**Background**
A group of electricity network operators inspects overhead lines from the air and needs a six-rotor electric drone (hexacopter) for its crews. It is to be bought by open tender at about 150 aircraft a year. One person drives out with the drone in a van, flies a camera or laser scanner along the line, and drives on. Crews swap batteries in the field and make simple repairs at the depot.

**Goals**
- Carry a 5 kg payload for at least 30 minutes in hover.
- With one rotor stopped at full load, keep enough lift to come down under power.
- Be ready to fly within 10 minutes of leaving the van, by one person without tools.
- Pass no more than a third of the vibration at rotor speed to payloads of 3 to 5 kg.
- Take a full-load landing at 1.5 m/s without lasting damage.
- Fly in steady rain.
- Hold position and heading by satellite receiver and compass, with radio control, data and live video links.

**Constraints**
- 1,600 mm between opposite motors.
- Take-off mass below 25 kg with payload, the limit of the operators' flight permits.
- In the van, the drone takes a bay 750 mm each way. Anything that does not ride in the bay is at most 1,000 mm long.
- Existing payloads mount on four M3 screws on a 45 mm square. They hang up to 350 mm below it and must clear the ground. They draw up to 5 A at 44.4 V nominal.
- No single blown fuse may stop all the rotors.
- Price up to €12,000 with one set of batteries and no payload. Tooling is to be recovered over the first two years.

# The design

**What 25 kg and 1,600 mm leave**

Six motors on a 1,600 mm circle stand 800 mm apart. A 29-inch propeller, 736 mm across, leaves 64 mm between neighbouring discs. A 32-inch one would overlap its neighbour, and a 27-inch one would need about 7% more hover power.

I budget 16.8 kg ready to fly. Metal and plastic pieces come out heavier than that: I estimate 19.6 kg, or 24.6 kg with payload. All loads use the higher figure, a weight of 241 N.

Hover takes 40 N a rotor. At a peak of 91 N each, six rotors lift 546 N, or 2.3 times the weight. If one stops, the opposite one must be throttled back too, and four still give 364 N.

**Rotors and energy**

Each propeller sits directly on a flat 100 rpm/V motor. Peak torque is 3.2 N m, which at 0.095 N m/A takes 34 A. The motor is rated at 40 A and its controller at 60 A. Torque follows thrust, so hover needs 3.2 × 40/91 = 1.4 N m against 2 N m continuous. Thrust pulls the bell upward, so a retainer holds its shaft in the two bearings.

Ideal hover power is about 250 W a rotor. At 57% overall efficiency the aircraft draws 59 A at 44.4 V. Four six-cell packs of 22 Ah, two in series and two in parallel, give 44 Ah. Using 80% of that gives 36 minutes, or 33 if the payload draws its full 5 A. One large battery would be a 10 kg lift; each of these weighs 2.5 kg and goes through the hatch alone.

**Getting it into the van**

Folding arms would save handling, but from the body's edge to the far side of the motor cup an arm is 532 mm long, and its root is 507 mm above the ground. Folded down, it would hit the floor. The arms therefore come off. The body with its gear measures 634 × 650 × 670 mm, and an arm with its propeller turned in line is 883 mm long.

At each joint a 34 mm pilot, 32 mm long, slides into a socket with 0.04 mm play, and an M44 × 1.5 collar nut draws it home by hand. A dowel in a keyway sets the arm upright before the electrical contacts meet. Couplings for clockwise rotors are built half a turn round, so an arm in a socket of the wrong spin hangs visibly upside down. An O-ring dragging on the nut resists loosening. Friction alone must not hold an arm in flight, so a catch, released by hand, has to lock each nut once it is home.

**Skin or frame: what carries the arms**

A carbon shell could carry everything and would be lighter, but it needs hand lay-up for every aircraft. The €12,000 price decides against it. Formed ABS skins, 1.6 mm thick, give the shape, and an aluminium frame takes the load.

At the outer frame bolt, 210 mm from the centre, peak thrust gives 91 × 0.59 = 54 N m. Two 7075-T6 ring plates, with mid-planes 38 mm apart, take it as a push and a pull of 1,400 N. Windowed 5052 channels join the plates, and the battery tray hangs below.

The arms are rolled 6061-T6 tube, 38.1 × 0.9 mm, rising through 24 degrees. Just outside the spigot the moment is 91 × 0.448 = 41 N m, and 41,000/956 mm³ = 43 MPa. A drain hole there roughly triples this locally, still about half of yield. In hover it is 57 MPa, under the alloy's fatigue strength of about 97 MPa; what vibration adds is to be measured. Stiffness is the weaker side: with frame and joints I estimate 10 mm of rise at the tip.

**A motor mount that does not creep**

Screws clamped on plastic would loosen with heat. Each motor therefore sits on an A356 seat, bonded and riveted into the tube, and two PC-ABS halves only fair it. The speed controller hangs below on an aluminium cooling plate.

**Landing and the payload's view**

Four 7075-T6 legs, 15.875 × 3 mm, act as springs between milled yokes and two skids. A leg's section modulus is 334 mm³. At 500 MPa it carries 167 N m, or 830 N at a skid that slides freely, 201 mm out from the yoke. Four legs reach 3,320 N, nearly 14 times the weight, and give by about 19 mm. They then store 3,320 × 0.019/2 = 32 J. A landing at 1.5 m/s, with the rotors still carrying the weight, brings 24.6 × 1.5²/2 = 27.7 J. Walls of 1.5 mm would spring back from only about 1.3 m/s.

Between its legs a yoke bends under 830 × 0.212 = 176 N m. It is 22 mm wide and 14 mm deep, which leaves 588 mm³ at a screw hole and gives 300 MPa. At 20 × 11 mm it would be 545 MPa, past yield. The yokes' own spring is not counted above, and is my margin. Retracting gear would clear the view but add drives and mass.

The payload plate hangs on four rubber buffers of 10 N/mm. With 5 kg that gives 14 Hz against about 42 Hz of the rotors, and passes 1/(3² − 1), about 13%. With 3 kg it is 18 Hz against 40 Hz, and 27%. Two catches, clear of the plate in normal flight, hold it if the rubber tears.

**Choosing processes for 150 aircraft**

- The 150 pairs of shells suit thermoforming: cheap tools, and sections widest at the seam. A fine flush recess would not form, so the hatch lies on a gasket on top of the roof.
- At 900 a year, motor seats justify a wax die, and cup halves an injection mould with draft away from their seam.
- Sockets, spigots and nuts are turned from tube, which saves boring out solid bar.
- Plates, tray and stiffeners are laser-cut and, where needed, folded, with no dedicated tools.
- Seam strips, pylon and antenna cap are printed in PA12, as their curved shapes would each need a mould.

Motors, controllers, propellers, packs, radios and connectors are bought.

**Current, signals and water**

The packs plug into a power module on a distribution board in the nose. Each arm has its own 40 A fuse, and the payload a 7.5 A one. The compass sits with the satellite receiver on a pylon at the tail, about 400 mm from the module. Plus and minus leads run side by side so that their fields largely cancel.

Looms run in clips on the ring, clear of the packs. Power and signal leads pass inside the arms and end in a loop, so a controller can be lowered out and unplugged.

Rain that falls through a motor meets a wall in the seat and a foam bung, and drains through the cooling plate. The tube has a drain, and the belly has six.

**Building it and opening it again**

The frame is riveted and bolted with its sockets and tray, then bonded into the lower shell, which already holds the seam strips. The roof follows, then the gear. The board slides into the nose and the electronics deck into the tail, both through the hatch. Each is held by two screws within reach and two forks that are not, so both come out again. Arms are built separately and plugged in.

**Check against the brief**

- 1,600 mm between motors: met.
- Payload mount: met, with four M3 clearance holes on a 45 mm square. Its 44.4 V, 5 A supply: met. A fuse should carry three quarters of its rating at most for any length of time, and 5/0.75 = 6.7 A, so a 5 A fuse would not do and it is a 7.5 A one. A contact is rated at 5 A too, so each pole has two, which carry 2.5 A each if the payload's plug joins the same pairs.
- 30 minutes with 5 kg: 33 to 36 estimated; to be tested.
- Lift with one rotor stopped: met, 364 N against 241 N, though the four motors then run at 2.1 N m, just above their continuous rating. Control of heading in that state is not assured. The flight controller has still to be set to bring the aircraft down level then, while it turns; this, and how warm the four motors get, is to be proven on a tether with each rotor stopped in turn.
- Arms locked by more than friction: missed. The nut's flutes are 20 degrees apart, and a catch in them could let it slacken by 1.5 × 20/360 = 0.08 mm, enough to free the joint. A finer row of teeth, the catch's spring and a release for gloved hands have to be worked out, and tried on a shaken arm.
- Ready in 10 minutes: no tools needed for arms, packs or hatch, provided that the payload, which is screwed on, travels on its plate; time to be tested.
- Vibration: 13 to 27% calculated; to be tested.
- Landing at 1.5 m/s: on slippery ground, where the skids slide outward freely, I estimate that the legs spring back from about 1.6 m/s, as 32 J is stored against 27.7 J. With some grip I estimate 2 m/s, at higher loads on the yokes; to be tested. A full-load drop onto a slippery floor must show that the legs spring back, and that yokes and tray keep their shape.
- Rain: missed at the speed controllers' plugs, otherwise to be tested. The hatch gasket is squeezed only 1.15 mm at the screws and less between them; if it leaks, the hatch needs more screws or a stiffer edge. The plugs on the speed controllers sit where the motors' rain drains, and need seals or a shield that the model lacks.
- Position and heading: to be tested at full current.
- Radio control, data and live video: each has its own radio and aerial; range and interference beside a live line are to be tested.
- Below 25 kg: 24.6 kg estimated, without the nut catches and the plugs' seals or shields; to be weighed with them.
- Van: met, 670 mm at most for the body, where 750 is allowed, and 883 mm for an arm, where 1,000 is.
- Payload clearance: met when standing, with about 50 mm under a payload that hangs 350 mm; what is left of it in a hard landing is to be tested.
- Fuses: met. Each arm has its own, and the flight controller has two supplies on separate fuses, either of which can run it. The power module and board are still shared by all rotors.
- Price: not costed. It settles ABS over metal in place of carbon. Parts, labour and the tooling, spread over the 300 aircraft of two years, have to be added up before release.

The main trade-off is mass. The cheaper airframe overshoots my budget by 2.8 kg and leaves 0.4 kg below the permit limit.

To the buyer: the model that follows does not yet have the nut catches, nor seals or shields for the speed controllers' plugs. I hold back its release until they are in, the descent on four rotors is proven and the price is added up.

design.py (build123d, millimetres) builds the pieces and their assembly, and ends with product, the parts list, where each made piece names the folder of its shop programs. Part 1 of 3:

FILE: design.py
"""Industrial hexacopter, 1600 mm between opposite motors. The nose points to -y.

Pieces of the body are built about the centre of the arm plane, pieces of an arm along +x.
"""

import functools
import math
from bisect import bisect

from build123d import *
from build123d.topology import SkipClean


# ---- Layout
MOTOR_R = 800  # centre to each rotor axis
ARM_Z = 507  # arm plane above the floor
# Bearing of each arm from +x, spin seen from above (+1 anticlockwise), angle of the blades as parked
ROTORS = [(240, 1, -26), (180, -1, 86), (120, 1, 29), (60, -1, -32), (0, 1, 100), (300, -1, 26)]
BEARINGS = [r[0] for r in ROTORS]
RED = (240, 300)  # the arms beside the nose
SIDES = (-1, 1)
M3_CLEAR, M4_CLEAR, RIVET_HOLE, TAPPING_PILOT = 3.4, 4.5, 3.1, 2.3

WALL = 1.6
SEAM, BOND = 0.1, 0.2  # glue lines between the shells, and round the sockets and seam strips
STRIP_H, STRIP_T, STRIP_END, STRIP_STEPS = 12, 1.2, 268, 360  # strips back the seam from stub to stub, to this far along each arm
STUB_HOLE = 4  # leaves the stub screws room for the shells' shrinkage
# Fuselage rows from nose to tail: half width, y, height of the roof, depth of the keel
HULL = [(0, -357, 0, 0), (28, -346, 19, 19), (55, -321, 36, 37), (82, -288, 51, 53), (107, -247, 64, 67),
        (128, -193, 76, 78), (142, -120, 85, 86), (149, -40, 90, 89), (150, 30, 92, 89), (147, 92, 91, 88),
        (138, 150, 88, 85), (121, 196, 82, 78), (94, 232, 67, 62), (54, 255, 41, 37), (0, 264, 0, 0)]
HULL_FULL = 0.62  # 0 is an ellipse, 1 a full shoulder
RIDGE_H, RIDGE_W = 11, 22
VALLEY_DEPTH, VALLEY_X, VALLEY_W = (3, 17), 31, 22  # depth at the front and at the tail
BELLY, BELLY_ROUND = 70, 20  # flat underside
STUB_R, STUB_ROOT, STUB_END, STUB_BLEND = 22.5, 190, 304, 10
# Wing rows from root to side stub: x, leading edge, trailing edge, half thickness
WING = [(95, -258, 136, 47), (125, -231, 106, 42), (155, -194, 82, 37), (192, -138, 60, 32), (226, -77, 46, 27.5),
        (247, -41, 36, 24.8), (262, -26, 27, 23.2), (280, -STUB_R, STUB_R, STUB_R), (STUB_END, -STUB_R, STUB_R, STUB_R)]
WING_BLEND = 12
MAST_BOSS = (248, 0, 34, 26)  # x, y, top, diameter: seat for a further antenna mast on each side stub
WHIP_BOSS = (202, -35, -36, 22)  # seat of the whip aerials under the wings
CAP_D, CAP_H, CAP_THREAD, CAP_STEM = 27, 6, 8, 10.5
CAP_HOLE, AERIAL_HOLE = 8.4, 6.5
SWITCH_AT, PAYLOAD_SOCKET_AT, JACK_AT = (30, 160), (0, -160), (-45, 150)  # in the belly
SWITCH_HOLE, PAYLOAD_HOLE, SMA_THREAD, SMA_PITCH = 12.2, 16.5, 6.35, 0.706  # SMA: 1/4-36
DRAIN_D, END_DRAINS = 2.5, [(0, -185), (0, 175)]  # in the belly, with one more under each window of the tray

# ---- Hatch
HATCH_W, HATCH_FRONT, HATCH_REAR, HATCH_CORNERS = 230, -190, 180, (80, 95)
HATCH_LIFT = 2.85  # it lies on its gasket on the roof, as a flush recess is too fine to form
FLANGE, EAR_R, EAR_ROUND = 18, 9, 6  # lap of the roof under it, with an ear at each screw
HATCH_SCREWS = [(s * x, y) for x, y in ((83, -155), (76, 110)) for s in SIDES]
GASKET_T, GASKET_IN, GASKET_OUT = 4, 9.5, 3.5  # free thickness, and its edges inside the hatch's
NUT_HEAD, RIVET_NUT_HOLE = 2.8, 5  # the nuts' heads stop the hatch
WASHER_T, WASHER_SET = 1, 0.8  # rubber washers under the thumb screws and mast caps, free and squeezed

# ---- Pylon and antenna head
PYLON = [(42, 217, 64, 30), (75, 218, 54, 25), (105, 221, 42, 22), (134, 226, 42, 22)]  # z, y, length, width
PYLON_Y, PYLON_STEM, PYLON_BORE = 218, 12, 9  # hollow stem through the roof, which passes the satellite unit's plug
HEAD_Y, HEAD_W, HEAD_Z, HEAD_SPLIT = (194, 293), (52, 79), (130, 163), 139
HEAD_CORNER, HEAD_ROUND, HEAD_WALL = 20, 8, 1.8
HEAD_SCREWS, LUG_D, LUG_H = [(-20, 279), (20, 279)], 7.5, 10  # from below
GNSS_SIZE, GNSS_Y = (42, 42, 14), 251

# ---- Ring frame, tray and decks. The two ring plates take each arm's moment as a push and a pull
PLATE_T, WEB_T, DECK_T, BEND_R = 1.21, 0.91, 2, 1.5
FLATS = 37  # over the sockets' flats, and so between the ring plates
RING_IN, RING_OUT, TONGUE_W = 134, 158, 24  # centre to the inner and outer sides of the hexagon
FRAME_BOLTS = (176, 210)  # from the centre, along each arm
CRUSH_D, CRUSH_HOLE, BOLT_FIT = 6.35, 6.4, 4.2  # a crush sleeve through the socket round each frame bolt
RIVET_R, RIVET_X, FRAME_HOLE = 145, 45, 3.2  # three to a side, for rivets of 3 and the decks' M3 screws
WEB_R, WEB_L, WEB_FLANGE, WEB_WINDOW, WEB_PITCH = 157, 112, 20, (22, 16), 37
TAB_H, TAB_EDGE, TAB_ANGLE = 24, 6, 60  # each web ends in two tabs, screwed to the sockets, which carry its shear round the corners
RING_TOP = FLATS / 2 + PLATE_T
TRAY_Z = WALL - BELLY
TRAY_X, TRAY_Y = 93.5, 128  # inner faces of the side walls and of the end walls; all four hang from the lower ring
SIDE_L, SIDE_FLANGE, END_W, END_FLANGE = 240, 111, 150, 156
SILL_H, SIDE_WINDOW = 26, (36, 14)  # each strap passes round the bar between a window and its slot
FLOOR_WINDOW, FLOOR_WINDOWS = (66, 60), [(s * 41, y) for s in SIDES for y in (-45, 27)]
END_WINDOW, END_PITCH, END_WINDOW_Z = (36, 24), 100, -44
SLOT, SLOT_Z = (28, 4), -53
WINDOW_R = 5
BACKING, BACKING_T, BACKING_SINK = (181, 20), 3.04, 8.96  # a bar over each yoke leads the landing loads out to the side walls
GUARD_L, GUARD_DEEP, GUARD_T = 50, 2.8, 0.8  # edge guards, each way from the upper ring's inner corners
STAY_W, STAY_KNEES, STAY_Y, STAY_EDGE = 14, (161, 221), 229, 7  # a strut and a tie reach out from the ring on each side of nose and tail
# The board in the nose and the deck in the tail slide in from the pack bay: two forks meet grommets at the stays' tips, and two screws lie under the hatch
PILLAR_L, GROMMET_D, FORK_W, FORK_L, FORK_LEAD = 10, 8, 5, 7, 1.5
DECK_Z = RING_TOP + WEB_T + PILLAR_L + DECK_T  # top of deck and board
REAR_DECK = [(58, 136), (79, 152), (79, 206), (57, STAY_Y + FORK_L)]  # right half of the outline

PACK, PACK_GAP, BOOT = (90, 200, 65), 2, (18, 9, 16)  # 6S 22 Ah; its leads leave upward from a boot on the front face
PAD_T, MAT_T = 3, 2  # the pad fills the floor between the backing bars, and the mat covers both
PACK_Z = TRAY_Z + PLATE_T + PAD_T + MAT_T
STOP_T, STOP_X, STOP_TOP, STOP_PLAY = 20, 20, 28, 0.5  # a foam stop before and behind each stack of packs
STRAP_W, STRAP_T, STRAP_Y = 25, 1.5, (-50, 50)
# Plugs: width, thickness, height outside the socket, depth in it
PACK_PLUG, SUPPLY_PLUG, PHASE_PLUG = (26, 18, 14, 7.5), (16, 8, 10, 7.5), (21, 8, 10, 7.5)  # AS150U, XT60, MR60
PAYLOAD_PLUG, RAIL_PLUG, SIGNAL_PLUG, COAX_PLUG = (10, 5.2, 8, 6), (12.4, 5.8, 3, 5), (8, 4.5, 5, 4), (4, 4, 6, 3)  # XT30, JST XH, JST GH, MMCX
PACK_POLE, SUPPLY_POLE, PAYLOAD_POLE, PHASE_PITCH, RAIL_X = 4.5, 3.6, 2.5, 6.5, 2.5
MODULE, PACK_PLUG_X = (146, 34, 16), (21, 63)  # the power module stands on the board; plugs of the upper and of the lower packs
TERMINAL_X, TERMINAL_HOLE, TERMINAL_WASHER = 14, 5.3, 1.2  # two M5 screws draw its terminals onto the board's pads
BOARD_L, BOARD_CORNER = 108, 3
BOARD_Y = BOARD_L / 2 - STAY_Y - FORK_L
MODULE_Y = -RIVET_R - BOARD_Y  # these places are on the board
OUTLET_X, OUTLET_Y, OUTLET_PLUG_L = 68, (-33, -12, 9), 18  # shoulders of the outlets for the front, rear and side arm
OUTLET_PIN_X, OUTLET_PIN_HOLE = 60, 2.7
PAYLOAD_OUTLET_AT, PAYLOAD_PIN_Y, PAYLOAD_PIN_HOLE, PAYLOAD_PLUG_L = (22, -49), -41, 1.9, 14
RAIL_SOCKET_AT, RAIL_SOCKET_H = (0, 14), 7
CONTROLLER, CONTROLLER_Y, DAMPING_T = (88, 44, 22), 174, 3
PORT_X, PORT_Z = (6, 18, 30), (6, 16)  # columns and rows of the flight controller's sockets
RADIO, RADIO_X, RADIO_Y = (30, 52, 13), 62, 178
VIDEO, VIDEO_AT = (56, 26, 14), (-8, 216)
# The looms lie on the ring's slanted sides, in four lanes of two rows, each side in two clips
LOOM_R, LOOM_Z, LOOM_PITCH, LOOM_CLIP, LOOM_CLIP_AT, LOOM_CLIP_WALL = 139.5, 23.6, 3.7, (15.2, 7.8, 10), 22.5, 1.2
DROP_R, SOCKET_LANE, TUBE_LANE = 136, 7, 5  # where an arm's leads drop to its socket, and how far off the axis they run
POWER_D, SIGNAL_D, PACK_LEAD_D = 3.4, 3, 6.5

# ---- Arm coupling
JOINT_R = 317
THREAD_D, THREAD_PITCH, THREAD_L = 44, 1.5, 12.5
PILOT_D, PILOT_L, PILOT_PLAY = 34, 32, 0.04  # H7/g6
SOCKET_L, SOCKET_BORE, SOCKET_DEEP = 148, 31.75, 40
SEAT_D, SEAT_L = 2 * (STUB_R - WALL - BOND), 29
NECK_D, NECK_L, SHANK_D, LAND_D, LAND_L = 37, 44, 34.5, 40, 8
FLANGE_D, FLANGE_T = 41.8, 5
SPIGOT_L, SPIGOT_BORE = 32, 31
SEAL_D, SEAL_W, O_RING = 36.4, 2.4, (33.5, 1.5)  # the seal rides on the pilot, and enters a counterbore in the socket's mouth
LOCK_RING = (41.5, 1.5)  # an O-ring squeezed between nut and flange, whose drag resists loosening but does not lock the nut; the catch that must do so is still to come
# A dowel through the socket's side clocks the receptacle and keys the pilot. The arm is keyed 14.5 from home, the thread catches at 12, and the contacts meet at 7.7
# The coupling of a clockwise arm is built half a turn round, so that it cannot stand upright in an anticlockwise place
DOWEL, DOWEL_X, DOWEL_SEAT = (3, 8), -15.5, 2.98
KEYWAY_W, KEYWAY_END, KEYWAY_LEAD = 3.1, -7, 2
PLUG_X, PLUG_GAP, PIN_L, CUP_L = (-11, -1), 0.3, 8, 5  # the plug lies sheltered in the pilot; its pins, and the solder cups behind
POWER_POLE, SIGNAL_POLE = 8, 2
STUB_SCREW_X, ARM_SCREW_X, RADIAL_SCREWS = -24, 21, (45, 135, 225, 315)
NUT_D, NUT_X, NUT_BORE, NUT_RELIEF = 52, (-12, 9), 38.6, 44.3
FLUTES, FLUTE_D, FLUTE_DEPTH, FLUTE_L = 18, 9.525, 1.2, 16

TUBE_D, TUBE_WALL = 38.1, 0.9  # softer than carbon: with the frame, a tip rises about 10 at peak thrust
TUBE_IN, ARM_BEND_R, ARM_RISE, TUBE_OUT = 56, 720, 24, 55  # straight, radius, angle, straight
TUBE_SEAT = TUBE_D - 2 * TUBE_WALL - 0.2
TUBE_R = JOINT_R + FLANGE_T
TUBE_DRAIN = 30  # from the tube's low end, just past the spigot
CUP_Z, CUP_H, CUP_WALL = 130.5, 78, 1.5  # top of the barrel above the arm plane
CUP_DRAFT, CUP_TRIM = 0.6, 0.6  # rim and floor are cut on this slant away from the seam, from this far in
FLOOR_X, CUP_ROUND = -7, 7  # the barrel leans in toward its arm
BARREL = [(0, 48.5, 0), (-34, 50, -3), (-CUP_H, 46.5, FLOOR_X)]  # z, radius, x of the centre
CUP_BLEND, CUP_RIVET, CUP_LIP = 7, 12, (0.7, 1.2)  # the lip laps along the seam
# The motor seat, about the top of the cup: a hollow neck, shut by a wall beside the bell, runs on as a ribbed shelf under the motor
MOTOR_Z, SEAT_T, SEAT_PAD, SEAT_PAD_H, SEAT_HOLE = -27.5, 3, 46, 0.5, 22
SEAT_SPIGOT, SEAT_BORE, SEAT_WALL = (TUBE_SEAT - 0.1, 24), 31.8, 1.8
SEAT_SHUT, SEAT_MOUTH, SEAT_END = -45.5, -30, 24  # the wall above the shelf, the leads' way out below it, and its far end
SEAT_W, SEAT_RIB = 37, [(14, -3), (-20, -13), (-40, -13), (SEAT_SHUT - SEAT_WALL, -7)]  # the ribs' lower edge, from the shelf's underside
BUNG_T = 4
POST_H, POST_AT, POST_BOSS, POST_THREAD = 40, (16, 23.5), 7, 9  # four posts hang the cooling plate from the seat
FLOOR_D, FLOOR_T, FLOOR_OPENING = 80, 1.21, 71  # cooling plate and the opening behind it
VENTS, VENT = [(0, s * y) for s in SIDES for y in (23, 31)], (20, 4)
ESC, ESC_SCREW_X, ESC_PORT_Z = (58, 32, 16), 22, (5, 12)

# ---- Motor 8110, about its mounting face
MOTOR_D, MOTOR_H, MOTOR_SEAT, MOTOR_PCD, MOTOR_WINDOW_R = 87, 28, 34, 36, 29.5
SLOTS, POLES = 36, 42
STATOR_D, STATOR_Z, STATOR_BORE = 80, (9, 19), 58
MOTOR_BEARING, MOTOR_BEARING_Z = (15, 24, 5), (1, 19)  # 6802

# ---- Propeller 29 x 9.5
# Blade rows: radius, leading edge, trailing edge, thickness, rise over the chord, share of aerofoil
BLADE = [(0, 19, -19, 12.6, 0, 0), (20, 16.5, -16.5, 12.2, 0, 0.05), (42, 14.5, -15.5, 11.5, 6, 0.35), (68, 17.5, -23.5, 9, 14, 0.8),
         (98, 21, -33.5, 7.6, 18, 1), (130, 23, -40, 6.8, 19, 1), (185, 23, -36, 5.6, 14, 1), (252, 20, -29, 4.2, 9, 1),
         (320, 15.5, -21.5, 2.9, 5.4, 1), (356, 12.5, -16.5, 2.2, 3.8, 1), (368, 7, -14.5, 1.6, 2.6, 1)]
HUB_D, HUB_H, HUB_BORE, HUB_PCD = 34, 13, 10, 23
CLAMP_T, CLAMP_CHAMFER = 3, 0.8

GEAR_D, LEG_WALL, SKID_WALL = 15.875, 3, 1
GEAR_DRILL, GEAR_BORE = 15.5, 16  # takes drawn tube at its upper limit
SKID_X, SKID_Z, SKID_L, SLEEVE_D = 293, 12, 514, 24
LEG_Y = (-94, 76)
LEG_LEAN, LEG_LOW, LEG_BEND_R, LEG_BEND, LEG_HIGH = 7, 35, 400, 31, 208  # lean at the tee, straight, radius, angle, straight
LEG_BOLT = 11  # from each end
TEE_W, TEE_H, TEE_SOCKET, TEE_CLAMP, TEE_SLIT = 22, 39, 17, 12.5, 1.2
TEE_SKID_BORE, TEE_LEG_BORE = 15.9, 16.2  # the slit shuts on the skid first, then on the cross-bolted leg
YOKE_W, YOKE_H, YOKE_GRIP, YOKE_ROUND = 22, 14, 24, 5  # belly bracket
YOKE_SCREW_X, DAMPER_X = 58, 28
PAYLOAD_T, PAYLOAD_SIZE, PAYLOAD_SQUARE = 2.66, (80, 194), 45
PAYLOAD_Y = sum(LEG_Y) / 2
PAYLOAD_WINDOW, PAYLOAD_WINDOW_Y = (54, 40), 53
DAMPER, DAMPER_WAIST, DAMPER_PLATE = (15, 20), 11, 1.5  # four of 10 N/mm ring at 14 Hz under 5 kg, a third of the rotors' speed in hover
CATCH, CATCH_WASHER, CATCH_HOLE = (8, 30), (20, 1.25), 15  # a spacer and washer at each end catch the plate if its dampers tear
CLIP_ANGLE, CLIP_W, CLIP_WALL, CLIP_BOSS = 26, 12, 2, 18  # angle along the leg's bend
WHIP_L, STUB_AERIAL = 195, (16, 38)
COAX_D, COAX_Y, TIES = 2.5, -GEAR_D / 2 - 1.5, (-85, -195)  # the video lead beside its leg, and its ties from the leg's upper end

# ---- Catalogue units
HEXAGON_STANDOFF_M = 3  # thread, major diameter
HEXAGON_STANDOFF_L = 8  # length
HEXAGON_STANDOFF_AF = 5.5  # width across flats
HEXAGON_STANDOFF_DEPTH = 4.0  # thread depth from each end; half of L where it runs right through
PILLAR_M = 3  # both threads, major diameter
PILLAR_PITCH = 0.5  # thread pitch
PILLAR_STUD = 6  # stud length
PILLAR_AF = 5.5  # width across flats
PILLAR_DEPTH = 6  # female thread depth
BLIND_RIVET_D = 3  # body diameter
BLIND_RIVET_GRIP = 3.2  # stack that it is drawn set in
BLIND_RIVET_HEAD = 6.3  # head diameter
BLIND_RIVET_RIM = 0.45  # thickness of the head's rim, over the sheet
BLIND_RIVET_CROWN = 1.3  # height of the head over the sheet
BLIND_RIVET_SINK = 0.0  # depth of the 120 degree countersink, 0 for a dome head
BLIND_RIVET_BULB = 4.3  # diameter of the set blind end
BLIND_RIVET_MANDREL = 2  # mandrel diameter

LOW = (Align.CENTER, Align.CENTER, Align.MIN)
HIGH = (Align.CENTER, Align.CENTER, Align.MAX)


def sin(degrees):
    return math.sin(math.radians(degrees))


def cos(degrees):
    return math.cos(math.radians(degrees))


def polar(r, degrees):
    return r * cos(degrees), r * sin(degrees)


def ease(t):
    t = min(max(t, 0), 1)
    return t * t * (3 - 2 * t)


def facing(point, way):
    """A place whose z axis points along way."""
    return Location(Plane(origin=point, z_dir=way))


def level(point, way):
    """A place on an upright face: its z axis points along way, and its x axis is level."""
    return Location(Plane(origin=point, x_dir=Vector(0, 0, 1).cross(Vector(way)), z_dir=way))


def drilled(place, d, depth):
    """What a twist drill takes out below place: depth at full diameter, then its 118 degree point."""
    outline = Wire.make_polygon([(0, 0, 1), (d / 2, 0, 1), (d / 2, 0, -depth), (0, 0, -depth - 0.3 * d)])
    return Solid.revolve(Face(outline), 360, Axis.Z).moved(place)


def radial(x, r, angle):
    """A place on a round piece along x, facing outward."""
    return facing((x, *polar(r, angle)), (0, *polar(1, angle)))


# Places worked out from the sizes
TUBE_END = Vector(TUBE_IN + ARM_BEND_R * sin(ARM_RISE) + TUBE_OUT * cos(ARM_RISE), 0, ARM_BEND_R * (1 - cos(ARM_RISE)) + TUBE_OUT * sin(ARM_RISE))
TUBE_TIP = Location(TUBE_END, (0, -ARM_RISE, 0))  # in the tube; x along its end
CUP_NECK = Pos(TUBE_R - MOTOR_R, 0, -CUP_Z) * TUBE_TIP  # the same place in the cup
CUP_RIVETS = [radial(-CUP_RIVET, TUBE_D / 2, a) for a in (0, 180)]  # from the tube's end
TAB_KNEE = ((WEB_R - WEB_T / 2) * cos(TAB_ANGLE) - (LAND_D + WEB_T) / 2) / sin(TAB_ANGLE)  # from the middle of the web
TAB_HOLE = FRAME_BOLTS[0] - (WEB_R - WEB_T / 2) * sin(TAB_ANGLE) - TAB_KNEE * cos(TAB_ANGLE)  # from the knee
CORNER_RIVET = (Rot(0, 0, -60) * Pos(-RIVET_X, RIVET_R)).position  # the ring's rivet that also takes the tray's side flange
FLOOR = Pos(FLOOR_X, 0, CUP_TRIM - CUP_H)  # in the cup
FLOOR_POSTS = [(a * POST_AT[0], b * POST_AT[1]) for a in SIDES for b in SIDES]
MOTOR_SCREWS = [polar(MOTOR_PCD / 2, 45 + 90 * k) for k in range(4)]
LEG_END = Vector(-LEG_BEND_R * (1 - cos(LEG_BEND)) - LEG_HIGH * sin(LEG_BEND), 0, LEG_LOW + LEG_BEND_R * sin(LEG_BEND) + LEG_HIGH * cos(LEG_BEND))
LEG_TIP = Location(LEG_END, (0, -LEG_BEND, 0))  # in the leg; z along its end
TEE_PLACE = Location((SKID_X, 0, SKID_Z), (0, -LEG_LEAN, 0))
LEG_PLACE = TEE_PLACE * Pos(0, 0, TEE_SOCKET)
YOKE_SOCKET = Pos(0, 0, BELLY - ARM_Z) * LEG_PLACE * LEG_TIP  # the leg's end in the yoke
SLEEVE_L = SKID_L / 2 + (LEG_Y[0] - LEG_Y[1]) / 2 - TEE_W / 2 - 1


# ---- Sculpted bodies

def skin(point, along, around, wall, axis):
    """A loft along axis through sections of the surface point(u, v), each moved inward by wall."""
    def inside(u, v, e=1e-4):
        normal = (point(min(u + e, 1), v) - point(max(u - e, 0), v)).cross(point(u, v + e) - point(u, v - e))
        return point(u, v) - normal.normalized() * wall

    sections = []
    for i in range(along + 1):
        ring = [inside(i / along, k / around) if wall else point(i / along, k / around) for k in range(around)]
        if i in (0, along):  # the ends are flat
            middle = sum(p.dot(axis) for p in ring) / around
            ring = [p + axis * (middle - p.dot(axis)) for p in ring]
        sections.append(Wire([Edge.make_spline(ring, periodic=True, parameters=list(range(around + 1)))]))
    return Solid.make_loft(sections)


def row_at(rows, x):
    """The row at x, on smooth curves through the given rows."""
    k = min(max(bisect([r[0] for r in rows], x) - 1, 0), len(rows) - 2)

    def rates(i):
        a, b = rows[max(i - 1, 0)], rows[min(i + 1, len(rows) - 1)]
        return [(q - p) / (b[0] - a[0]) for p, q in zip(a, b)]

    h = rows[k + 1][0] - rows[k][0]
    t = (x - rows[k][0]) / h
    return [(1 + 2 * t) * (1 - t) ** 2 * a + t * (1 - t) ** 2 * h * p + t * t * (3 - 2 * t) * b + t * t * (t - 1) * h * q
            for a, b, p, q in zip(rows[k], rows[k + 1], rates(k), rates(k + 1))]


@functools.cache
def hull_lines():
    """The outline in plan, once at the height of the roof and once at the depth of the keel."""
    steps = [0]
    for a, b in zip(HULL, HULL[1:]):
        steps.append(steps[-1] + math.dist(a[:2], b[:2]))
    lines = [Edge.make_spline([Vector(r[0], r[1], r[k]) for r in HULL], [Vector(1, 0, HULL[1][k] / HULL[1][0]), Vector(-1, 0, -HULL[-2][k] / HULL[-2][0])],
                              parameters=steps, scale=False) for k in (2, 3)]
    return lines, steps[-1]


@functools.cache
def hull_row(u):
    lines, length = hull_lines()
    s = length * (0.003 + 0.994 * (u - 0.075 * sin(360 * u)))  # sections lie closer at nose and tail
    roof, keel = (Vector(line.geom_adaptor().Value(s)) for line in lines)
    return roof.X, roof.Y, roof.Z, keel.Z


def hull_point(u, v):
    half, y, roof, keel = hull_row(u)
    angle = 360 * v + 24 * sin(360 * v) - 6 * sin(720 * v)  # from the keel; points lie closer at the ridge
    across, up = sin(angle), -cos(angle)
    r = 1 + HULL_FULL * ease(half / 140) * ((across ** 4 + up ** 4) ** -0.25 - 1)
    x, z = half * r * across, r * up * (keel + (roof - keel) * ease(2 * up + 0.5))
    depth = VALLEY_DEPTH[0] + (VALLEY_DEPTH[1] - VALLEY_DEPTH[0]) * ease((y + 20) / 250)
    valleys = depth * sum(math.exp(-((x - s * VALLEY_X) / VALLEY_W) ** 2) for s in SIDES)
    ridge = RIDGE_H * (1 + (x / RIDGE_W) ** 2) ** -1.5
    fade = ease(up) * ease((half - 20) / 80) * ease((y + 345) / 170)  # both run out at nose and tail
    return Vector(x, y, z + fade * (ridge - valleys))


@functools.cache
def hull(wall):
    return skin(hull_point, 34, 56, wall, Vector(0, 1, 0))


@functools.cache
def wing(wall):
    def point(u, v):
        x, *row = row_at(WING, WING[0][0] + u * (STUB_END + wall - WING[0][0]))
        lead, trail, thick = (a + (b - a) * ease((x - WING[-3][0]) / 20) for a, b in zip(row, WING[-1][1:]))
        mid, half = (lead + trail) / 2, (trail - lead) / 2
        return Vector(x, mid - half * sin(360 * v), -thick * cos(360 * v) * (1 + 0.6 * mid / half * sin(360 * v)))

    return skin(point, 24, 32, wall, Vector(1, 0, 0))


def stub(bearing, wall):
    root = Plane((*polar(STUB_ROOT, bearing), 0), (0, 0, -1), (*polar(1, bearing), 0))
    return Solid.make_cylinder(STUB_R - wall, STUB_END + wall - STUB_ROOT, root)


def boss(side, x, y, top, d, wall):
    way = math.copysign(1, top)
    cone = Solid.make_cone(d / 2 - wall + 2, d / 2 - wall, abs(top) - wall - 5, Plane((side * x, y, 5 * way), (1, 0, 0), (0, 0, way)))
    return cone.fillet(2.6 - wall, [cone.edges().sort_by(Axis((0, 0, 0), (0, 0, way)))[-1]])


def blended(trunk, branches, radius):
    """Branches joined to a trunk, with a fillet where they meet."""
    joined = trunk.fuse(*branches).solid()
    return joined.fillet(radius, new_edges(trunk, *branches, combined=joined))


def prism(sketch):
    """An outline in plan, run through the roof."""
    return Solid.extrude(sketch.face().moved(Pos(0, 0, 45)), (0, 0, 75))


def hatch_outline(grow=0):
    with BuildSketch() as outline:
        with Locations((0, (HATCH_FRONT + HATCH_REAR) / 2)):
            Rectangle(HATCH_W + 2 * grow, HATCH_REAR - HATCH_FRONT + 2 * grow)
        fillet(outline.vertices().group_by(Axis.Y)[0], HATCH_CORNERS[0] + grow)
        fillet(outline.vertices().group_by(Axis.Y)[-1], HATCH_CORNERS[1] + grow)
    return outline.sketch


def opening_outline():
    plain = hatch_outline(-FLANGE)
    with BuildSketch() as opening:
        add(plain)
        for x, y in HATCH_SCREWS:
            SlotCenterPoint((1.2 * x, y + math.copysign(0.15 * x, y)), (x, y), 2 * EAR_R, mode=Mode.SUBTRACT)
        offset(amount=-EAR_ROUND)
        offset(amount=EAR_ROUND)
    return opening.sketch


@functools.cache
def body(wall):
    """Fuselage, wings, stubs and bosses as one solid; with wall, the room inside."""
    trunk = hull(wall).split(Plane.XY.offset(wall - BELLY))
    trunk = trunk.fillet(BELLY_ROUND - wall, trunk.faces().sort_by(Axis.Z)[0].edges())
    trunk = blended(trunk, [wing(wall), wing(wall).mirror(Plane.YZ)], WING_BLEND + wall)
    trunk = blended(trunk, [stub(b, wall) for b in BEARINGS if b % 180], STUB_BLEND + wall)
    return blended(trunk, [boss(s, *b, wall) for s in SIDES for b in (MAST_BOSS, WHIP_BOSS)], 2 + wall)


@functools.cache
def hollow_body():
    return body(0) - body(WALL)


@functools.cache
def hatch_screw_places():
    """On the roof, square to it."""
    hits = [hull(0).find_intersection_points(Axis((x, y, 200), (0, 0, -1)))[0] for x, y in HATCH_SCREWS]
    return [facing(point, normal) for point, normal in hits]


def stub_holes(up):
    return [(Rot(0, 0, b) * radial(JOINT_R + STUB_SCREW_X, STUB_R, a), STUB_HOLE) for b in BEARINGS for a in RADIAL_SCREWS if sin(a) * up > 0]


def pylon_foot():
    return hull(0).find_intersection_points(Axis((0, PYLON_Y, 200), (0, 0, -1)))[0][0]


def upper_shell_holes():
    """Place and diameter of each hole."""
    x, y, top, _ = MAST_BOSS
    return [*stub_holes(1), *[(p, RIVET_NUT_HOLE) for p in hatch_screw_places()],
            *[(Pos(s * x, y, top), CAP_HOLE) for s in SIDES], (Pos(pylon_foot()), PYLON_STEM + 0.4)]


def lower_shell_holes():
    x, y, top, _ = WHIP_BOSS
    belly = [*[((s * YOKE_SCREW_X, v), M4_CLEAR) for s in SIDES for v in LEG_Y], (SWITCH_AT, SWITCH_HOLE), (PAYLOAD_SOCKET_AT, PAYLOAD_HOLE), (JACK_AT, AERIAL_HOLE),
             *[(at, DRAIN_D) for at in END_DRAINS + FLOOR_WINDOWS]]
    return [*stub_holes(-1), *[(facing((s * x, y, top), (0, 0, -1)), AERIAL_HOLE) for s in SIDES], *[(facing((*at, -BELLY), (0, 0, -1)), d) for at, d in belly]]


def hatch_holes():
    return [(p * Pos(0, 0, HATCH_LIFT + WALL), M3_CLEAR) for p in hatch_screw_places()]


def punches(holes):
    return [Solid.make_cylinder(d / 2, d + 6).moved(place * Pos(0, 0, -d / 2 - 4)) for place, d in holes]


# ---- Body

def make_upper_shell():
    half, cuts = hollow_body().split(Plane.XY.offset(SEAM)), [prism(opening_outline()), *punches(upper_shell_holes())]
    with SkipClean(), BuildPart() as shell:
        add(half, clean=False)
        add(cuts, mode=Mode.SUBTRACT, clean=False)
    return shell.part


def make_lower_shell():
    half, cuts = hollow_body().split(Plane.XY, Keep.BOTTOM), punches(lower_shell_holes())
    with SkipClean(), BuildPart() as shell:
        add(half, clean=False)
        add(cuts, mode=Mode.SUBTRACT, clean=False)
    return shell.part


@functools.cache
def wall_line(z):
    """The inside of the skin at a height, all round."""
    return body(WALL).split(Plane.XY.offset(z), Keep.BOTTOM).faces().filter_by(Plane.XY).sort_by(Axis.Z)[-1].outer_wire()


@functools.cache
def seam_stations():
    return [wall_line(0) @ (k / STRIP_STEPS) for k in range(STRIP_STEPS)]


def seam_strip(bearing):
    """Lies across the seam between the two stubs beside a bearing. It is alike above and below, and so fits the other side when turned over."""
    points = seam_stations()
    arms = [Vector(polar(1, bearing + s * 30)) for s in SIDES]
    run = [k for k, p in enumerate(points) if p.cross(arms[0]).Z < 0 < p.cross(arms[1]).Z
           and not any(p.dot(arm) > STRIP_END and abs(p.cross(arm).Z) < STUB_R for arm in arms)]
    first = next(k for k in run if (k - 1) % STRIP_STEPS not in run)
    with BuildPart() as strip:
        for k in range(first, first + len(run)):
            before, here, after = (points[(k + n) % STRIP_STEPS] for n in (-1, 0, 1))
            chord = (points[(k - 2) % STRIP_STEPS] + points[(k + 2) % STRIP_STEPS]) / 2
            across = (after - before).cross(Vector(0, 0, 1)).normalized()
            inward = across if across.dot(Vector(polar(1, bearing))) < 0 else -across
            back = math.sqrt(max(wall_line(s * STRIP_H / 2).distance_to(here) for s in SIDES) ** 2 - (STRIP_H / 2) ** 2) + BOND  # how far the wall curves in, and a lead-in
            gap = max(BOND, (here - chord).length / 5)  # wider where the wall turns sharply
            with BuildSketch(Plane(here, inward, inward.cross(Vector(0, 0, 1)))):
                with BuildLine():
                    outer, inner = (ThreePointArc((u + back, -STRIP_H / 2), (u, 0), (u + back, STRIP_H / 2)) for u in (gap, gap + STRIP_T))
                    for end in (0, 1):
                        Line(outer @ end, inner @ end)
                make_face()
        loft()
    return strip.part


def make_nose_strip():
    return seam_strip(270)


def make_tail_strip():
    return seam_strip(90)


def make_front_wing_strip():
    return seam_strip(330)


def make_rear_wing_strip():
    return seam_strip(30)


def make_hatch():
    outline, holes = hatch_outline(), punches(hatch_holes())
    with BuildPart() as hatch:
        add(prism(outline))
        add(hull(-HATCH_LIFT - WALL), mode=Mode.INTERSECT)
        add(hull(-HATCH_LIFT), mode=Mode.SUBTRACT)
        add(holes, mode=Mode.SUBTRACT)
    return hatch.part


def make_hatch_gasket():
    """Very soft foam tape, drawn at its free thickness; the hatch squeezes it by 1.15 at the screws, and by 0.7 where it bows between them."""
    outer, inner = hatch_outline(-GASKET_OUT), hatch_outline(-GASKET_IN)
    with BuildPart() as gasket:
        add(prism(outer))
        add(hull(-GASKET_T), mode=Mode.INTERSECT)
        add(hull(0), mode=Mode.SUBTRACT)
        add(prism(inner), mode=Mode.SUBTRACT)
    return gasket.part


MAST_CAP_PROFILE = [(0, CAP_H), (CAP_D / 2 - 1.5, CAP_H), (CAP_D / 2, CAP_H - 1.5), (CAP_D / 2, 0), (CAP_THREAD / 2 - 1, 0), (CAP_THREAD / 2 - 1, -2),
                    (CAP_THREAD / 2, -2), (CAP_THREAD / 2, 0.8 - CAP_STEM), (CAP_THREAD / 2 - 0.8, -CAP_STEM), (0, -CAP_STEM)]


def make_mast_cap():
    with BuildPart() as cap:
        with BuildSketch(Plane.XZ):
            Polygon(*MAST_CAP_PROFILE, align=None)
        revolve(axis=Axis.Z)
    return cap.part


def head_plan(inset):
    with BuildSketch() as plan:
        Polygon((-HEAD_W[0] / 2, HEAD_Y[0]), (HEAD_W[0] / 2, HEAD_Y[0]), (HEAD_W[1] / 2, HEAD_Y[1]), (-HEAD_W[1] / 2, HEAD_Y[1]), align=None)
        fillet(plan.vertices(), HEAD_CORNER)
        if inset:
            offset(amount=-inset)
    return plan.sketch


@functools.cache
def head(wall):
    """The antenna head; with wall, the room inside."""
    with BuildPart() as part:
        extrude(Pos(0, 0, HEAD_Z[0] + wall) * head_plan(wall), HEAD_Z[1] - HEAD_Z[0] - 2 * wall)
        fillet(part.edges().filter_by(Plane.XY), HEAD_ROUND - wall)
    return part.part


def make_pylon():
    outside, room, roof, foot = head(0), head(HEAD_WALL), hull(-SEAM), pylon_foot().Z
    with BuildPart() as pylon:
        for z, y, length, width in PYLON:
            with BuildSketch(Plane.XY.offset(z)), Locations((0, y)):
                Ellipse(width / 2, length / 2)
        loft()
        add(roof, mode=Mode.SUBTRACT)
        with Locations((0, PYLON_Y, foot - 10)):
            Cylinder(PYLON_STEM / 2, 25, align=LOW)
        add(outside.split(Plane.XY.offset(HEAD_SPLIT), Keep.BOTTOM))
        add(room, mode=Mode.SUBTRACT)
        for inset, height in ((HEAD_WALL - 0.9, -1.5), (HEAD_WALL + 0.25, 3)):  # lip that locates the cap
            extrude(Pos(0, 0, HEAD_SPLIT) * (head_plan(inset) - head_plan(HEAD_WALL + 1.5)), height, dir=(0, 0, 1))
        with Locations(*[(x, y, HEAD_Z[0] + HEAD_WALL - 0.5) for x, y in HEAD_SCREWS]):
            Cylinder(LUG_D / 2, 2.5, align=LOW)
            Cylinder(M3_CLEAR / 2, 8, mode=Mode.SUBTRACT)
        with Locations((0, PYLON_Y, foot - 11)):
            Cylinder(PYLON_BORE / 2, HEAD_SPLIT - foot + 11, align=LOW, mode=Mode.SUBTRACT)
    return pylon.part


def make_antenna_cap():
    outside, room = head(0), head(HEAD_WALL)
    floor = HEAD_Z[0] + HEAD_WALL + 2
    with BuildPart() as cap:
        add(outside.split(Plane.XY.offset(HEAD_SPLIT)))
        add(room, mode=Mode.SUBTRACT)
        with Locations(*[(x, y, floor) for x, y in HEAD_SCREWS]):
            Cylinder(LUG_D / 2, HEAD_Z[1] - floor - 1, align=LOW)
            Cylinder(TAPPING_PILOT / 2, LUG_H, align=LOW, mode=Mode.SUBTRACT)
    return cap.part


# ---- Frame

def ring_outline():
    with BuildSketch() as ring:
        RegularPolygon(RING_OUT, 6, major_radius=False)
        with PolarLocations((RING_IN + FRAME_BOLTS[1]) / 2, 6):
            SlotCenterToCenter(FRAME_BOLTS[1] - RING_IN, TONGUE_W)
        fillet([v for v in ring.vertices() if Vector(v).length < FRAME_BOLTS[1] - 10], 20)
        RegularPolygon(RING_IN, 6, major_radius=False, mode=Mode.SUBTRACT)
        fillet([v for v in ring.vertices() if Vector(v).length < RING_OUT], 10)
        with PolarLocations(0, 6), Locations(*[(r, 0) for r in FRAME_BOLTS]):
            Circle(BOLT_FIT / 2, mode=Mode.SUBTRACT)
        with PolarLocations(0, 6), Locations((0, RIVET_R)), GridLocations(RIVET_X, 0, 3, 1):
            Circle(FRAME_HOLE / 2, mode=Mode.SUBTRACT)
    return ring.sketch


def make_ring_plate():
    with BuildPart() as plate:
        extrude(ring_outline(), PLATE_T)
    return plate.part


def folded(points, thickness):
    """The section of a sheet whose middle line runs through points, with a bend at each corner."""
    with BuildSketch() as section:
        with BuildLine():
            FilletPolyline(*points, radius=BEND_R + thickness / 2)
        trace(line_width=thickness)
    return section.sketch


def make_stiffener():
    """A windowed channel between the ring plates; its web's outer face lies on y = 0."""
    mid = FLATS / 2 - WEB_T / 2
    section = Plane.YZ * folded([(-WEB_FLANGE, mid), (-WEB_T / 2, mid), (-WEB_T / 2, -mid), (-WEB_FLANGE, -mid)], WEB_T)
    knee = Vector(TAB_KNEE, -WEB_T / 2)
    hole, tip = (knee + polar(length, TAB_ANGLE) for length in (TAB_HOLE, TAB_HOLE + TAB_EDGE))
    plan = folded([(-tip.X, tip.Y), (-knee.X, knee.Y), knee, tip], WEB_T)
    with BuildPart() as stiffener:
        extrude(section, WEB_L / 2, both=True)
        extrude(plan, TAB_H / 2, both=True)
        with BuildSketch(Plane.XZ), GridLocations(WEB_PITCH, 0, 3, 1):
            RectangleRounded(*WEB_WINDOW, WINDOW_R)
        extrude(amount=2 * WEB_T, both=True, mode=Mode.SUBTRACT)
        with Locations((0, RIVET_R - WEB_R)), GridLocations(RIVET_X, 0, 3, 1):
            Cylinder(FRAME_HOLE / 2, 2 * FLATS, mode=Mode.SUBTRACT)
        with Locations(*[facing((s * hole.X, hole.Y, 0), (s * sin(TAB_ANGLE), -cos(TAB_ANGLE), 0)) for s in SIDES]):
            Cylinder(FRAME_HOLE / 2, 2 * WEB_T, mode=Mode.SUBTRACT)
    return stiffener.part


def make_battery_tray():
    t, floor, top = PLATE_T, TRAY_Z + PLATE_T / 2, -RING_TOP - PLATE_T / 2

    def pan(wall, flange):
        return folded([(-flange, top), (-wall - t / 2, top), (-wall - t / 2, floor), (wall + t / 2, floor), (wall + t / 2, top), (flange, top)], t)

    sides, ends = Plane.XZ * pan(TRAY_X, SIDE_FLANGE), Plane.YZ * pan(TRAY_Y, END_FLANGE)
    with BuildPart() as tray:
        extrude(sides, SIDE_L / 2, both=True)
        extrude(ends, END_W / 2, both=True)
        fillet([e for e in tray.edges().filter_by(Axis.Z) if abs(abs(e.center().X) - END_W / 2) + abs(abs(e.center().Y) - SIDE_L / 2) < 0.1], WINDOW_R)
        with BuildSketch(Plane.XY.offset(TRAY_Z)):
            with Locations(*FLOOR_WINDOWS):
                RectangleRounded(*FLOOR_WINDOW, WINDOW_R)
            with Locations(*[(s * YOKE_SCREW_X, v) for s in SIDES for v in LEG_Y]):
                Circle(M4_CLEAR / 2)
            with GridLocations(RIVET_X, 2 * RIVET_R, 3, 2):
                Circle(FRAME_HOLE / 2)
            with GridLocations(2 * CORNER_RIVET.X, 2 * CORNER_RIVET.Y, 2, 2):
                Circle(FRAME_HOLE / 2)
        extrude(amount=-TRAY_Z, mode=Mode.SUBTRACT)
        with BuildSketch(Plane.XZ), Locations((0, END_WINDOW_Z)), GridLocations(END_PITCH, 0, 2, 1):
            RectangleRounded(*END_WINDOW, WINDOW_R)
        extrude(amount=END_FLANGE, both=True, mode=Mode.SUBTRACT)
        with BuildSketch(Plane.YZ), Locations(*[(v, 0) for v in STRAP_Y]):
            with Locations((0, SLOT_Z)):
                RectangleRounded(*SLOT, 1)
            with Locations((0, TRAY_Z + SILL_H + SIDE_WINDOW[1] / 2)):
                RectangleRounded(*SIDE_WINDOW, WINDOW_R)
        extrude(amount=2 * TRAY_X, both=True, mode=Mode.SUBTRACT)
    return tray.part


def backing_outline():
    with BuildSketch() as bar:
        RectangleRounded(*BACKING, 3)
    return bar.sketch


def make_backing_bar():
    with BuildPart() as bar:
        extrude(backing_outline(), BACKING_T)
        with Locations(*[(s * YOKE_SCREW_X, 0, BACKING_T) for s in SIDES]):
            CounterSinkHole(M4_CLEAR / 2, BACKING_SINK / 2, counter_sink_angle=90)
    return bar.part


def mat_outline():
    with BuildSketch() as mat:
        RectangleRounded(2 * PACK[0] - 4, PACK[1] - 4, WINDOW_R)
    return mat.sketch


def pad_outline():
    with BuildSketch() as pad, Locations((0, sum(LEG_Y) / 2)):
        RectangleRounded(2 * PACK[0] - 4, LEG_Y[1] - LEG_Y[0] - BACKING[1] - 4, WINDOW_R)
    return pad.sketch


def make_battery_mat():
    with BuildPart() as mat:
        extrude(mat_outline(), MAT_T)
    return mat.part


def make_battery_pad():
    with BuildPart() as pad:
        extrude(pad_outline(), PAD_T)
    return pad.part


def stop_outline():
    """Seen from the side, as it stands behind the packs: it bears on the tray's end wall, and its tongue on the stiffener's web."""
    face, foot, tongue, web = PACK[1] / 2 + STOP_PLAY, PACK_Z - MAT_T, FLATS / 2 - WEB_T, WEB_R - WEB_T
    with BuildSketch() as stop:
        Polygon((face, foot), (TRAY_Y, foot), (TRAY_Y, -tongue), (web, -tongue), (web, tongue), (TRAY_Y, tongue), (TRAY_Y, STOP_TOP), (face, STOP_TOP), align=None)
        chamfer([*stop.vertices().group_by(Axis.X)[-1], *stop.vertices().group_by(Axis.Y)[-1]], 3)
    return stop.sketch


def make_pack_stop():
    with BuildPart() as stop:
        extrude(stop_outline(), STOP_T)
    return stop.part


def forks(tip, way):
    """Two slots with flared mouths, for the grommets at y = tip; they open toward way."""
    with BuildSketch() as slots:
        for x in (-RIVET_X, RIVET_X):
            SlotArc(Edge.make_line((x, tip), (x, tip + way * FORK_L)), FORK_W)
            with Locations((x, tip + way * FORK_L)):
                RegularPolygon(FORK_W / 2 + FORK_LEAD, 4)
    return slots.sketch


def deck_outline():
    slots = forks(STAY_Y, 1)
    with BuildSketch() as deck:
        Polygon(*REAR_DECK, *[(-x, y) for x, y in REAR_DECK[::-1]], align=None)
        fillet(deck.vertices(), WINDOW_R)
        add(slots, mode=Mode.SUBTRACT)
        with Locations(*[(s * RIVET_X, RIVET_R) for s in SIDES]):
            Circle(M3_CLEAR / 2, mode=Mode.SUBTRACT)
    return deck.sketch


def make_rear_deck():
    with BuildPart() as deck:
        extrude(deck_outline(), DECK_T)
    return deck.part


STAY_Z = (-RING_TOP - PLATE_T - WEB_T / 2, RING_TOP - WEB_T / 2)  # middle of the sheet under the tray's flange and under the tie


def make_deck_stay():
    section = Plane.YZ * folded([(RIVET_R - STAY_EDGE, STAY_Z[0]), *zip(STAY_KNEES, STAY_Z), (STAY_Y + STAY_EDGE, STAY_Z[1])], WEB_T)
    with BuildPart() as stay:
        extrude(section, STAY_W / 2, both=True)
        fillet([e for e in stay.edges().filter_by(Axis.Z) if not RIVET_R < e.center().Y < STAY_Y], 3)
        with Locations((0, RIVET_R), (0, STAY_Y)):
            Cylinder(FRAME_HOLE / 2, 2 * FLATS, mode=Mode.SUBTRACT)
    return stay.part


def tie_outline():
    with BuildSketch() as tie:
        with Locations((0, (RIVET_R + STAY_Y) / 2)):
            RectangleRounded(STAY_W, STAY_Y - RIVET_R + 2 * STAY_EDGE, 3)
        with Locations((0, RIVET_R), (0, STAY_Y)):
            Circle(FRAME_HOLE / 2, mode=Mode.SUBTRACT)
    return tie.sketch


def make_stay_tie():
    with BuildPart() as tie:
        extrude(tie_outline(), WEB_T)
    return tie.part


def make_crush_sleeve():
    with BuildPart() as sleeve:
        Cylinder(CRUSH_D / 2, FLATS)
        chamfer(sleeve.edges().filter_by(GeomType.CIRCLE).sort_by(Axis.Z)[-1], 0.3)
        Hole(BOLT_FIT / 2)
    return sleeve.part


def board_outline():
    slots = forks(-STAY_Y - BOARD_Y, -1)
    with BuildSketch() as board:
        RectangleRounded(MODULE[0], BOARD_L, BOARD_CORNER)
        add(slots, mode=Mode.SUBTRACT)
    return board.sketch


def make_distribution_board():
    with BuildPart() as board:
        extrude(board_outline(), DECK_T)
        for x, d in ((RIVET_X, FRAME_HOLE), (TERMINAL_X, TERMINAL_HOLE)):
            with Locations((-x, MODULE_Y), (x, MODULE_Y)):
                Hole(d / 2)
        with Locations(*[(0, y) for y in OUTLET_Y]), GridLocations(2 * OUTLET_PIN_X, 2 * SUPPLY_POLE, 2, 2):
            Hole(OUTLET_PIN_HOLE / 2)
        with Locations((PAYLOAD_OUTLET_AT[0], PAYLOAD_PIN_Y)), GridLocations(2 * PAYLOAD_POLE, 0, 2, 1):
            Hole(PAYLOAD_PIN_HOLE / 2)
    return board.part


# ---- Arm coupling. Profiles are (x, radius)

LANDS = [r - JOINT_R for r in FRAME_BOLTS[::-1]]
SOCKET_OUTSIDE = [(0, THREAD_D / 2 - 1), (-1, THREAD_D / 2), (1.3 - THREAD_L, THREAD_D / 2), (-THREAD_L, SEAT_D / 2), (-SEAT_L, SEAT_D / 2),
                  (-SEAT_L - 3, NECK_D / 2), (-NECK_L, NECK_D / 2), (-NECK_L - 3, SHANK_D / 2),
                  *[p for x in LANDS for p in ((x + LAND_L / 2 + 3, SHANK_D / 2), (x + LAND_L / 2, LAND_D / 2), (x - LAND_L / 2, LAND_D / 2), (x - LAND_L / 2 - 3, SHANK_D / 2))]]
SOCKET_INSIDE = [(0, SEAL_D / 2 + 0.3), (-0.6, SEAL_D / 2), (-SEAL_W, SEAL_D / 2), (-SEAL_W, PILOT_D / 2 + 0.4), (-SEAL_W - 0.8, PILOT_D / 2),
                 (-SOCKET_DEEP, PILOT_D / 2), (-SOCKET_DEEP, SOCKET_BORE / 2)]
SPIGOT_OUTSIDE = [(-PILOT_L, PILOT_D / 2 - 0.6), (1.5 - PILOT_L, (PILOT_D - PILOT_PLAY) / 2), (0, (PILOT_D - PILOT_PLAY) / 2), (0, FLANGE_D / 2), (FLANGE_T - 1, FLANGE_D / 2),
                  (FLANGE_T, FLANGE_D / 2 - 0.4), (FLANGE_T, TUBE_SEAT / 2), (SPIGOT_L - 1, TUBE_SEAT / 2), (SPIGOT_L, TUBE_SEAT / 2 - 0.6)]
SPIGOT_INSIDE = [(SPIGOT_L, SPIGOT_BORE / 2 + 0.6), (SPIGOT_L - 0.6, SPIGOT_BORE / 2), (-PILOT_L, SPIGOT_BORE / 2)]
NUT_OUTSIDE = [(NUT_X[0], NUT_D / 2 - 1), (NUT_X[0] + 1, NUT_D / 2), (NUT_X[1] - 1.5, NUT_D / 2), (NUT_X[1], NUT_D / 2 - 1.5)]
NUT_INSIDE = [(NUT_X[1], NUT_BORE / 2), (FLANGE_T, NUT_BORE / 2), (FLANGE_T, NUT_RELIEF / 2), (0, NUT_RELIEF / 2), (0, THREAD_D / 2), (NUT_X[0], THREAD_D / 2)]
TAB_SCREWS = [radial(LANDS[1], LAND_D / 2, a) for a in (0, 180)]
DOWEL_PLACE = radial(DOWEL_X, SEAT_D / 2 - BOND, 0)  # its outer end


def make_socket():
    with BuildPart() as socket:
        with BuildSketch():
            Polygon(*SOCKET_OUTSIDE, (-SOCKET_L, SOCKET_BORE / 2), *SOCKET_INSIDE[::-1], align=None)
        revolve(axis=Axis.X)
        with Locations(*[(x, 0, s * (FLATS / 2 + 2)) for x in LANDS for s in SIDES]):
            Box(2 * LAND_L, LAND_D, 4, mode=Mode.SUBTRACT)  # flats for the ring plates
        with Locations(*[(x, 0, 0) for x in LANDS]):
            Hole(CRUSH_HOLE / 2)
        with Locations(*[radial(STUB_SCREW_X, SEAT_D / 2, a) for a in RADIAL_SCREWS], *TAB_SCREWS):
            Cylinder(3 / 2, 14, mode=Mode.SUBTRACT)  # M3
        with Locations(DOWEL_PLACE):
            Cylinder(DOWEL_SEAT / 2, 14, mode=Mode.SUBTRACT)
    return socket.part


def keyway_outline():
    """Seen from the side, and run on past the pilot's end."""
    half, mouth = KEYWAY_W / 2, KEYWAY_LEAD - PILOT_L
    with BuildSketch() as keyway:
        SlotArc(Edge.make_line((mouth, 0), (KEYWAY_END - half, 0)), KEYWAY_W)
        Polygon((mouth, -half), (mouth, half), (mouth - 2 * KEYWAY_LEAD, half + 2 * KEYWAY_LEAD), (mouth - 2 * KEYWAY_LEAD, -half - 2 * KEYWAY_LEAD), align=None)
    return keyway.sketch

def make_spigot():
    with BuildPart() as spigot:
        with BuildSketch():
            Polygon(*SPIGOT_OUTSIDE[::-1], *SPIGOT_INSIDE[::-1], align=None)
        revolve(axis=Axis.X)
        with Locations(*[radial(ARM_SCREW_X, TUBE_SEAT / 2, a) for a in RADIAL_SCREWS]):
            Cylinder(3 / 2, 12, mode=Mode.SUBTRACT)  # M3
        extrude(Plane.XZ * keyway_outline(), PILOT_D, dir=(0, 1, 0), mode=Mode.SUBTRACT)
    return spigot.part


def make_collar_nut():
    with BuildPart() as nut:
        with BuildSketch():
            Polygon(*NUT_OUTSIDE[::-1], *NUT_INSIDE[::-1], align=None)
        revolve(axis=Axis.X)
        with BuildSketch(Plane.YZ.offset(NUT_X[1])), PolarLocations((NUT_D + FLUTE_D) / 2 - FLUTE_DEPTH, FLUTES):
            Circle(FLUTE_D / 2)
        extrude(amount=-FLUTE_L, mode=Mode.SUBTRACT)
    return nut.part


# ---- Arm

def make_arm_tube():
    with BuildPart() as tube:
        with BuildLine(Plane.XZ):
            Line((0, 0), (TUBE_IN, 0))
            JernArc((TUBE_IN, 0), (1, 0), ARM_BEND_R, ARM_RISE)
            PolarLine((TUBE_END.X, TUBE_END.Z), TUBE_OUT, 180 + ARM_RISE)
        with BuildSketch(Plane.YZ):
            Circle(TUBE_D / 2)
            Circle(TUBE_D / 2 - TUBE_WALL, mode=Mode.SUBTRACT)
        sweep()
        with Locations(*[radial(ARM_SCREW_X - FLANGE_T, TUBE_D / 2, a) for a in RADIAL_SCREWS]):
            Cylinder(M3_CLEAR / 2, 6, mode=Mode.SUBTRACT)
        with Locations(*[TUBE_TIP * p for p in CUP_RIVETS]):
            Cylinder(RIVET_HOLE / 2, 6, mode=Mode.SUBTRACT)
        with Locations(radial(TUBE_DRAIN, TUBE_D / 2, 270)):
            Cylinder(DRAIN_D / 2, 6, mode=Mode.SUBTRACT)
    return tube.part


@functools.cache
def cup_body(wall):
    """The +y half of the cup with its neck, as one solid; with wall, the room inside."""
    with BuildPart() as barrel:
        for z, radius, x in BARREL:
            with BuildSketch(Plane((x, 0, z), (0, -1, 0), (0, 0, 1))):
                Circle(radius - wall)
        loft()
        split(bisect_by=Plane(FLOOR * Location((0, 0, wall), (CUP_DRAFT, 0, 0))))
        fillet(barrel.faces().sort_by(Axis.Z)[0].edges(), CUP_ROUND - wall)
    whole = blended(barrel.part, [Solid.make_cylinder(TUBE_D / 2 - wall, 50, Plane(CUP_NECK * Rot(0, 90, 0)))], CUP_BLEND + wall)
    with BuildPart() as cup:
        add(whole)
        if not wall:
            split(bisect_by=Plane(Location((0, 0, -CUP_TRIM), (-CUP_DRAFT, 0, 0))), keep=Keep.BOTTOM)
            fillet(cup.faces().sort_by(Axis.Z)[-1].edges(), 0.8)
        split(bisect_by=Plane.XZ, keep=Keep.BOTTOM)
    return cup.part


def cup_half():
    """The half on the +y side, with a plain seam."""
    outside, room = cup_body(0), cup_body(CUP_WALL)
    with BuildPart() as half:
        add(outside)
        add(room, mode=Mode.SUBTRACT)
        with Locations(FLOOR):
            Cylinder(FLOOR_OPENING / 2, 4 * CUP_WALL, mode=Mode.SUBTRACT)
    return half.part


def cup_lap(play):
    """The inner part of the wall along the seam, between rim, floor and tube."""
    outer, inner = (cup_body(wall).faces().sort_by(Axis.Y)[0] for wall in (CUP_WALL - CUP_LIP[0] - play, CUP_WALL + play))
    zone = Plane.XZ * Pos(0, -CUP_H / 2) * Rectangle(2 * (play - CUP_NECK.position.X - 10), CUP_H - 16 + 2 * play)
    return [Solid.extrude(face, (0, -CUP_LIP[1] - play, 0)) for face in ((outer - inner) & zone).faces()]


def make_left_cup_half():
    half, lip = cup_half(), cup_lap(0)
    with BuildPart() as left:
        add(half)
        add(lip)
    return left.part


def make_right_cup_half():
    half, rebate = cup_half(), cup_lap(0.08)
    with BuildPart() as right:
        add(half)
        mirror(about=Plane.XZ, mode=Mode.REPLACE)
        add(rebate, mode=Mode.SUBTRACT)
    return right.part


SEAT_NECK = [(-SEAT_SPIGOT[1], SEAT_SPIGOT[0] / 2 - 0.5), (1 - SEAT_SPIGOT[1], SEAT_SPIGOT[0] / 2), (-4, SEAT_SPIGOT[0] / 2),
             (0, TUBE_D / 2 - CUP_WALL - 0.1), (70, TUBE_D / 2 - CUP_WALL - 0.1)]  # along the tube's end
SHELF_Z = (MOTOR_Z - SEAT_T, MOTOR_Z - SEAT_PAD_H)
SEAT_POSTS = [FLOOR * Pos(x, y, POST_H) for x, y in FLOOR_POSTS]


def seat_neck(profile, shut, shelf, mouth):
    """A round body along the tube's end, which ends at x = shut above the height shelf, and at x = mouth below it."""
    with BuildPart() as neck:
        with BuildSketch(Plane(CUP_NECK)):
            Polygon((profile[0][0], 0), (profile[-1][0], 0), *profile[::-1], align=None)
        revolve(axis=CUP_NECK.x_axis)
        with BuildSketch(Plane.XZ):
            Polygon((shut, shelf), (mouth, shelf), (mouth, -CUP_H), (CUP_H, -CUP_H), (CUP_H, CUP_H), (shut, CUP_H), align=None)
        extrude(amount=TUBE_D, both=True, mode=Mode.SUBTRACT)
    return neck.part


def seat_bore(beyond=0):
    """The leads' way through the seat, run on beyond its spigot."""
    return seat_neck([(-SEAT_SPIGOT[1] - beyond, SEAT_BORE / 2), (SEAT_NECK[-1][0], SEAT_BORE / 2)], SEAT_SHUT - SEAT_WALL, SHELF_Z[0], SEAT_MOUTH)


def seat_lugs():
    """In plan: one reaches from a rib to each post."""
    with BuildSketch() as lugs:
        for x, y, _ in (post.position for post in SEAT_POSTS):
            SlotCenterPoint((x, 0), (x, y), POST_BOSS)
        Rectangle(2 * CUP_H, SEAT_W - 2 * SEAT_WALL, mode=Mode.SUBTRACT)
    return lugs.sketch


def seat_casting(stock=0):
    """The seat before it is machined, with stock on the motor's pad."""
    # Inside corners are R0.8 as cast
    (under, top), root, boss_z = SHELF_Z, SEAT_SHUT - SEAT_WALL, SEAT_POSTS[0].position.Z
    neck, bore, lugs = seat_neck(SEAT_NECK, SEAT_SHUT, top, SEAT_MOUTH), seat_bore(1), seat_lugs()
    with BuildPart() as seat:
        with BuildSketch(Plane.XY.offset(under)) as shelf:
            with Locations((root, 0)):
                Rectangle(SEAT_END - root, SEAT_W, align=(Align.MIN, Align.CENTER))
            chamfer(shelf.vertices().group_by(Axis.X)[-1], 10)
            add(lugs)
        extrude(amount=top - under)
        with BuildSketch(Plane.XY.offset(top)):  # pad
            Circle(SEAT_PAD / 2)
            Rectangle(SEAT_PAD, SEAT_W, mode=Mode.INTERSECT)
        extrude(amount=SEAT_PAD_H + stock)
        with BuildSketch(Plane.XZ), Locations((0, under)):  # a cheek on each side of the neck, which runs on as a rib
            Polygon((SEAT_RIB[0][0], 0), (root, 0), *SEAT_RIB[::-1], align=None)
        extrude(amount=SEAT_W / 2, both=True)
        with Locations((SEAT_MOUTH, 0, under)):
            Box(CUP_H, SEAT_W - 2 * SEAT_WALL, CUP_H, align=(Align.MIN, Align.CENTER, Align.MAX), mode=Mode.SUBTRACT)
        extrude(Pos(0, 0, boss_z) * lugs, under - boss_z)
        add(neck)
        add(bore, mode=Mode.SUBTRACT)
    return seat.part


def make_motor_seat():
    casting = seat_casting()
    with BuildPart() as seat:
        add(casting)
        with Locations((0, 0, MOTOR_Z)):
            Cylinder(SEAT_HOLE / 2, SEAT_T, align=HIGH, mode=Mode.SUBTRACT)
        with Locations(*[(x, y, MOTOR_Z) for x, y in MOTOR_SCREWS]):
            Cylinder(M4_CLEAR / 2, SEAT_T, align=HIGH, mode=Mode.SUBTRACT)
        with Locations(*SEAT_POSTS):
            Cylinder(3 / 2, POST_H, mode=Mode.SUBTRACT)  # M3
        with Locations(*[CUP_NECK * p for p in CUP_RIVETS]):
            Cylinder(RIVET_HOLE / 2, 10, mode=Mode.SUBTRACT)
    return seat.part


def bung_outline():
    with BuildSketch() as bung:
        Circle(SEAT_BORE / 2 - 0.05)
        for k, d in ((-1, POWER_D), (0, SIGNAL_D), (1, POWER_D)):
            with Locations((0, k * TUBE_LANE)):
                Circle(d / 2, mode=Mode.SUBTRACT)
    return bung.sketch


def make_arm_bung():
    """Keeps the rain that falls through the motor out of the tube."""
    with BuildPart() as bung:
        extrude(bung_outline(), BUNG_T)
    return bung.part


def cooling_outline():
    with BuildSketch() as plate:
        Circle(FLOOR_D / 2)
        with Locations(*FLOOR_POSTS, *[(s * ESC_SCREW_X, 0) for s in SIDES]):
            Circle(M3_CLEAR / 2, mode=Mode.SUBTRACT)
        with Locations(*VENTS):
            SlotOverall(*VENT, mode=Mode.SUBTRACT)
    return plate.sketch
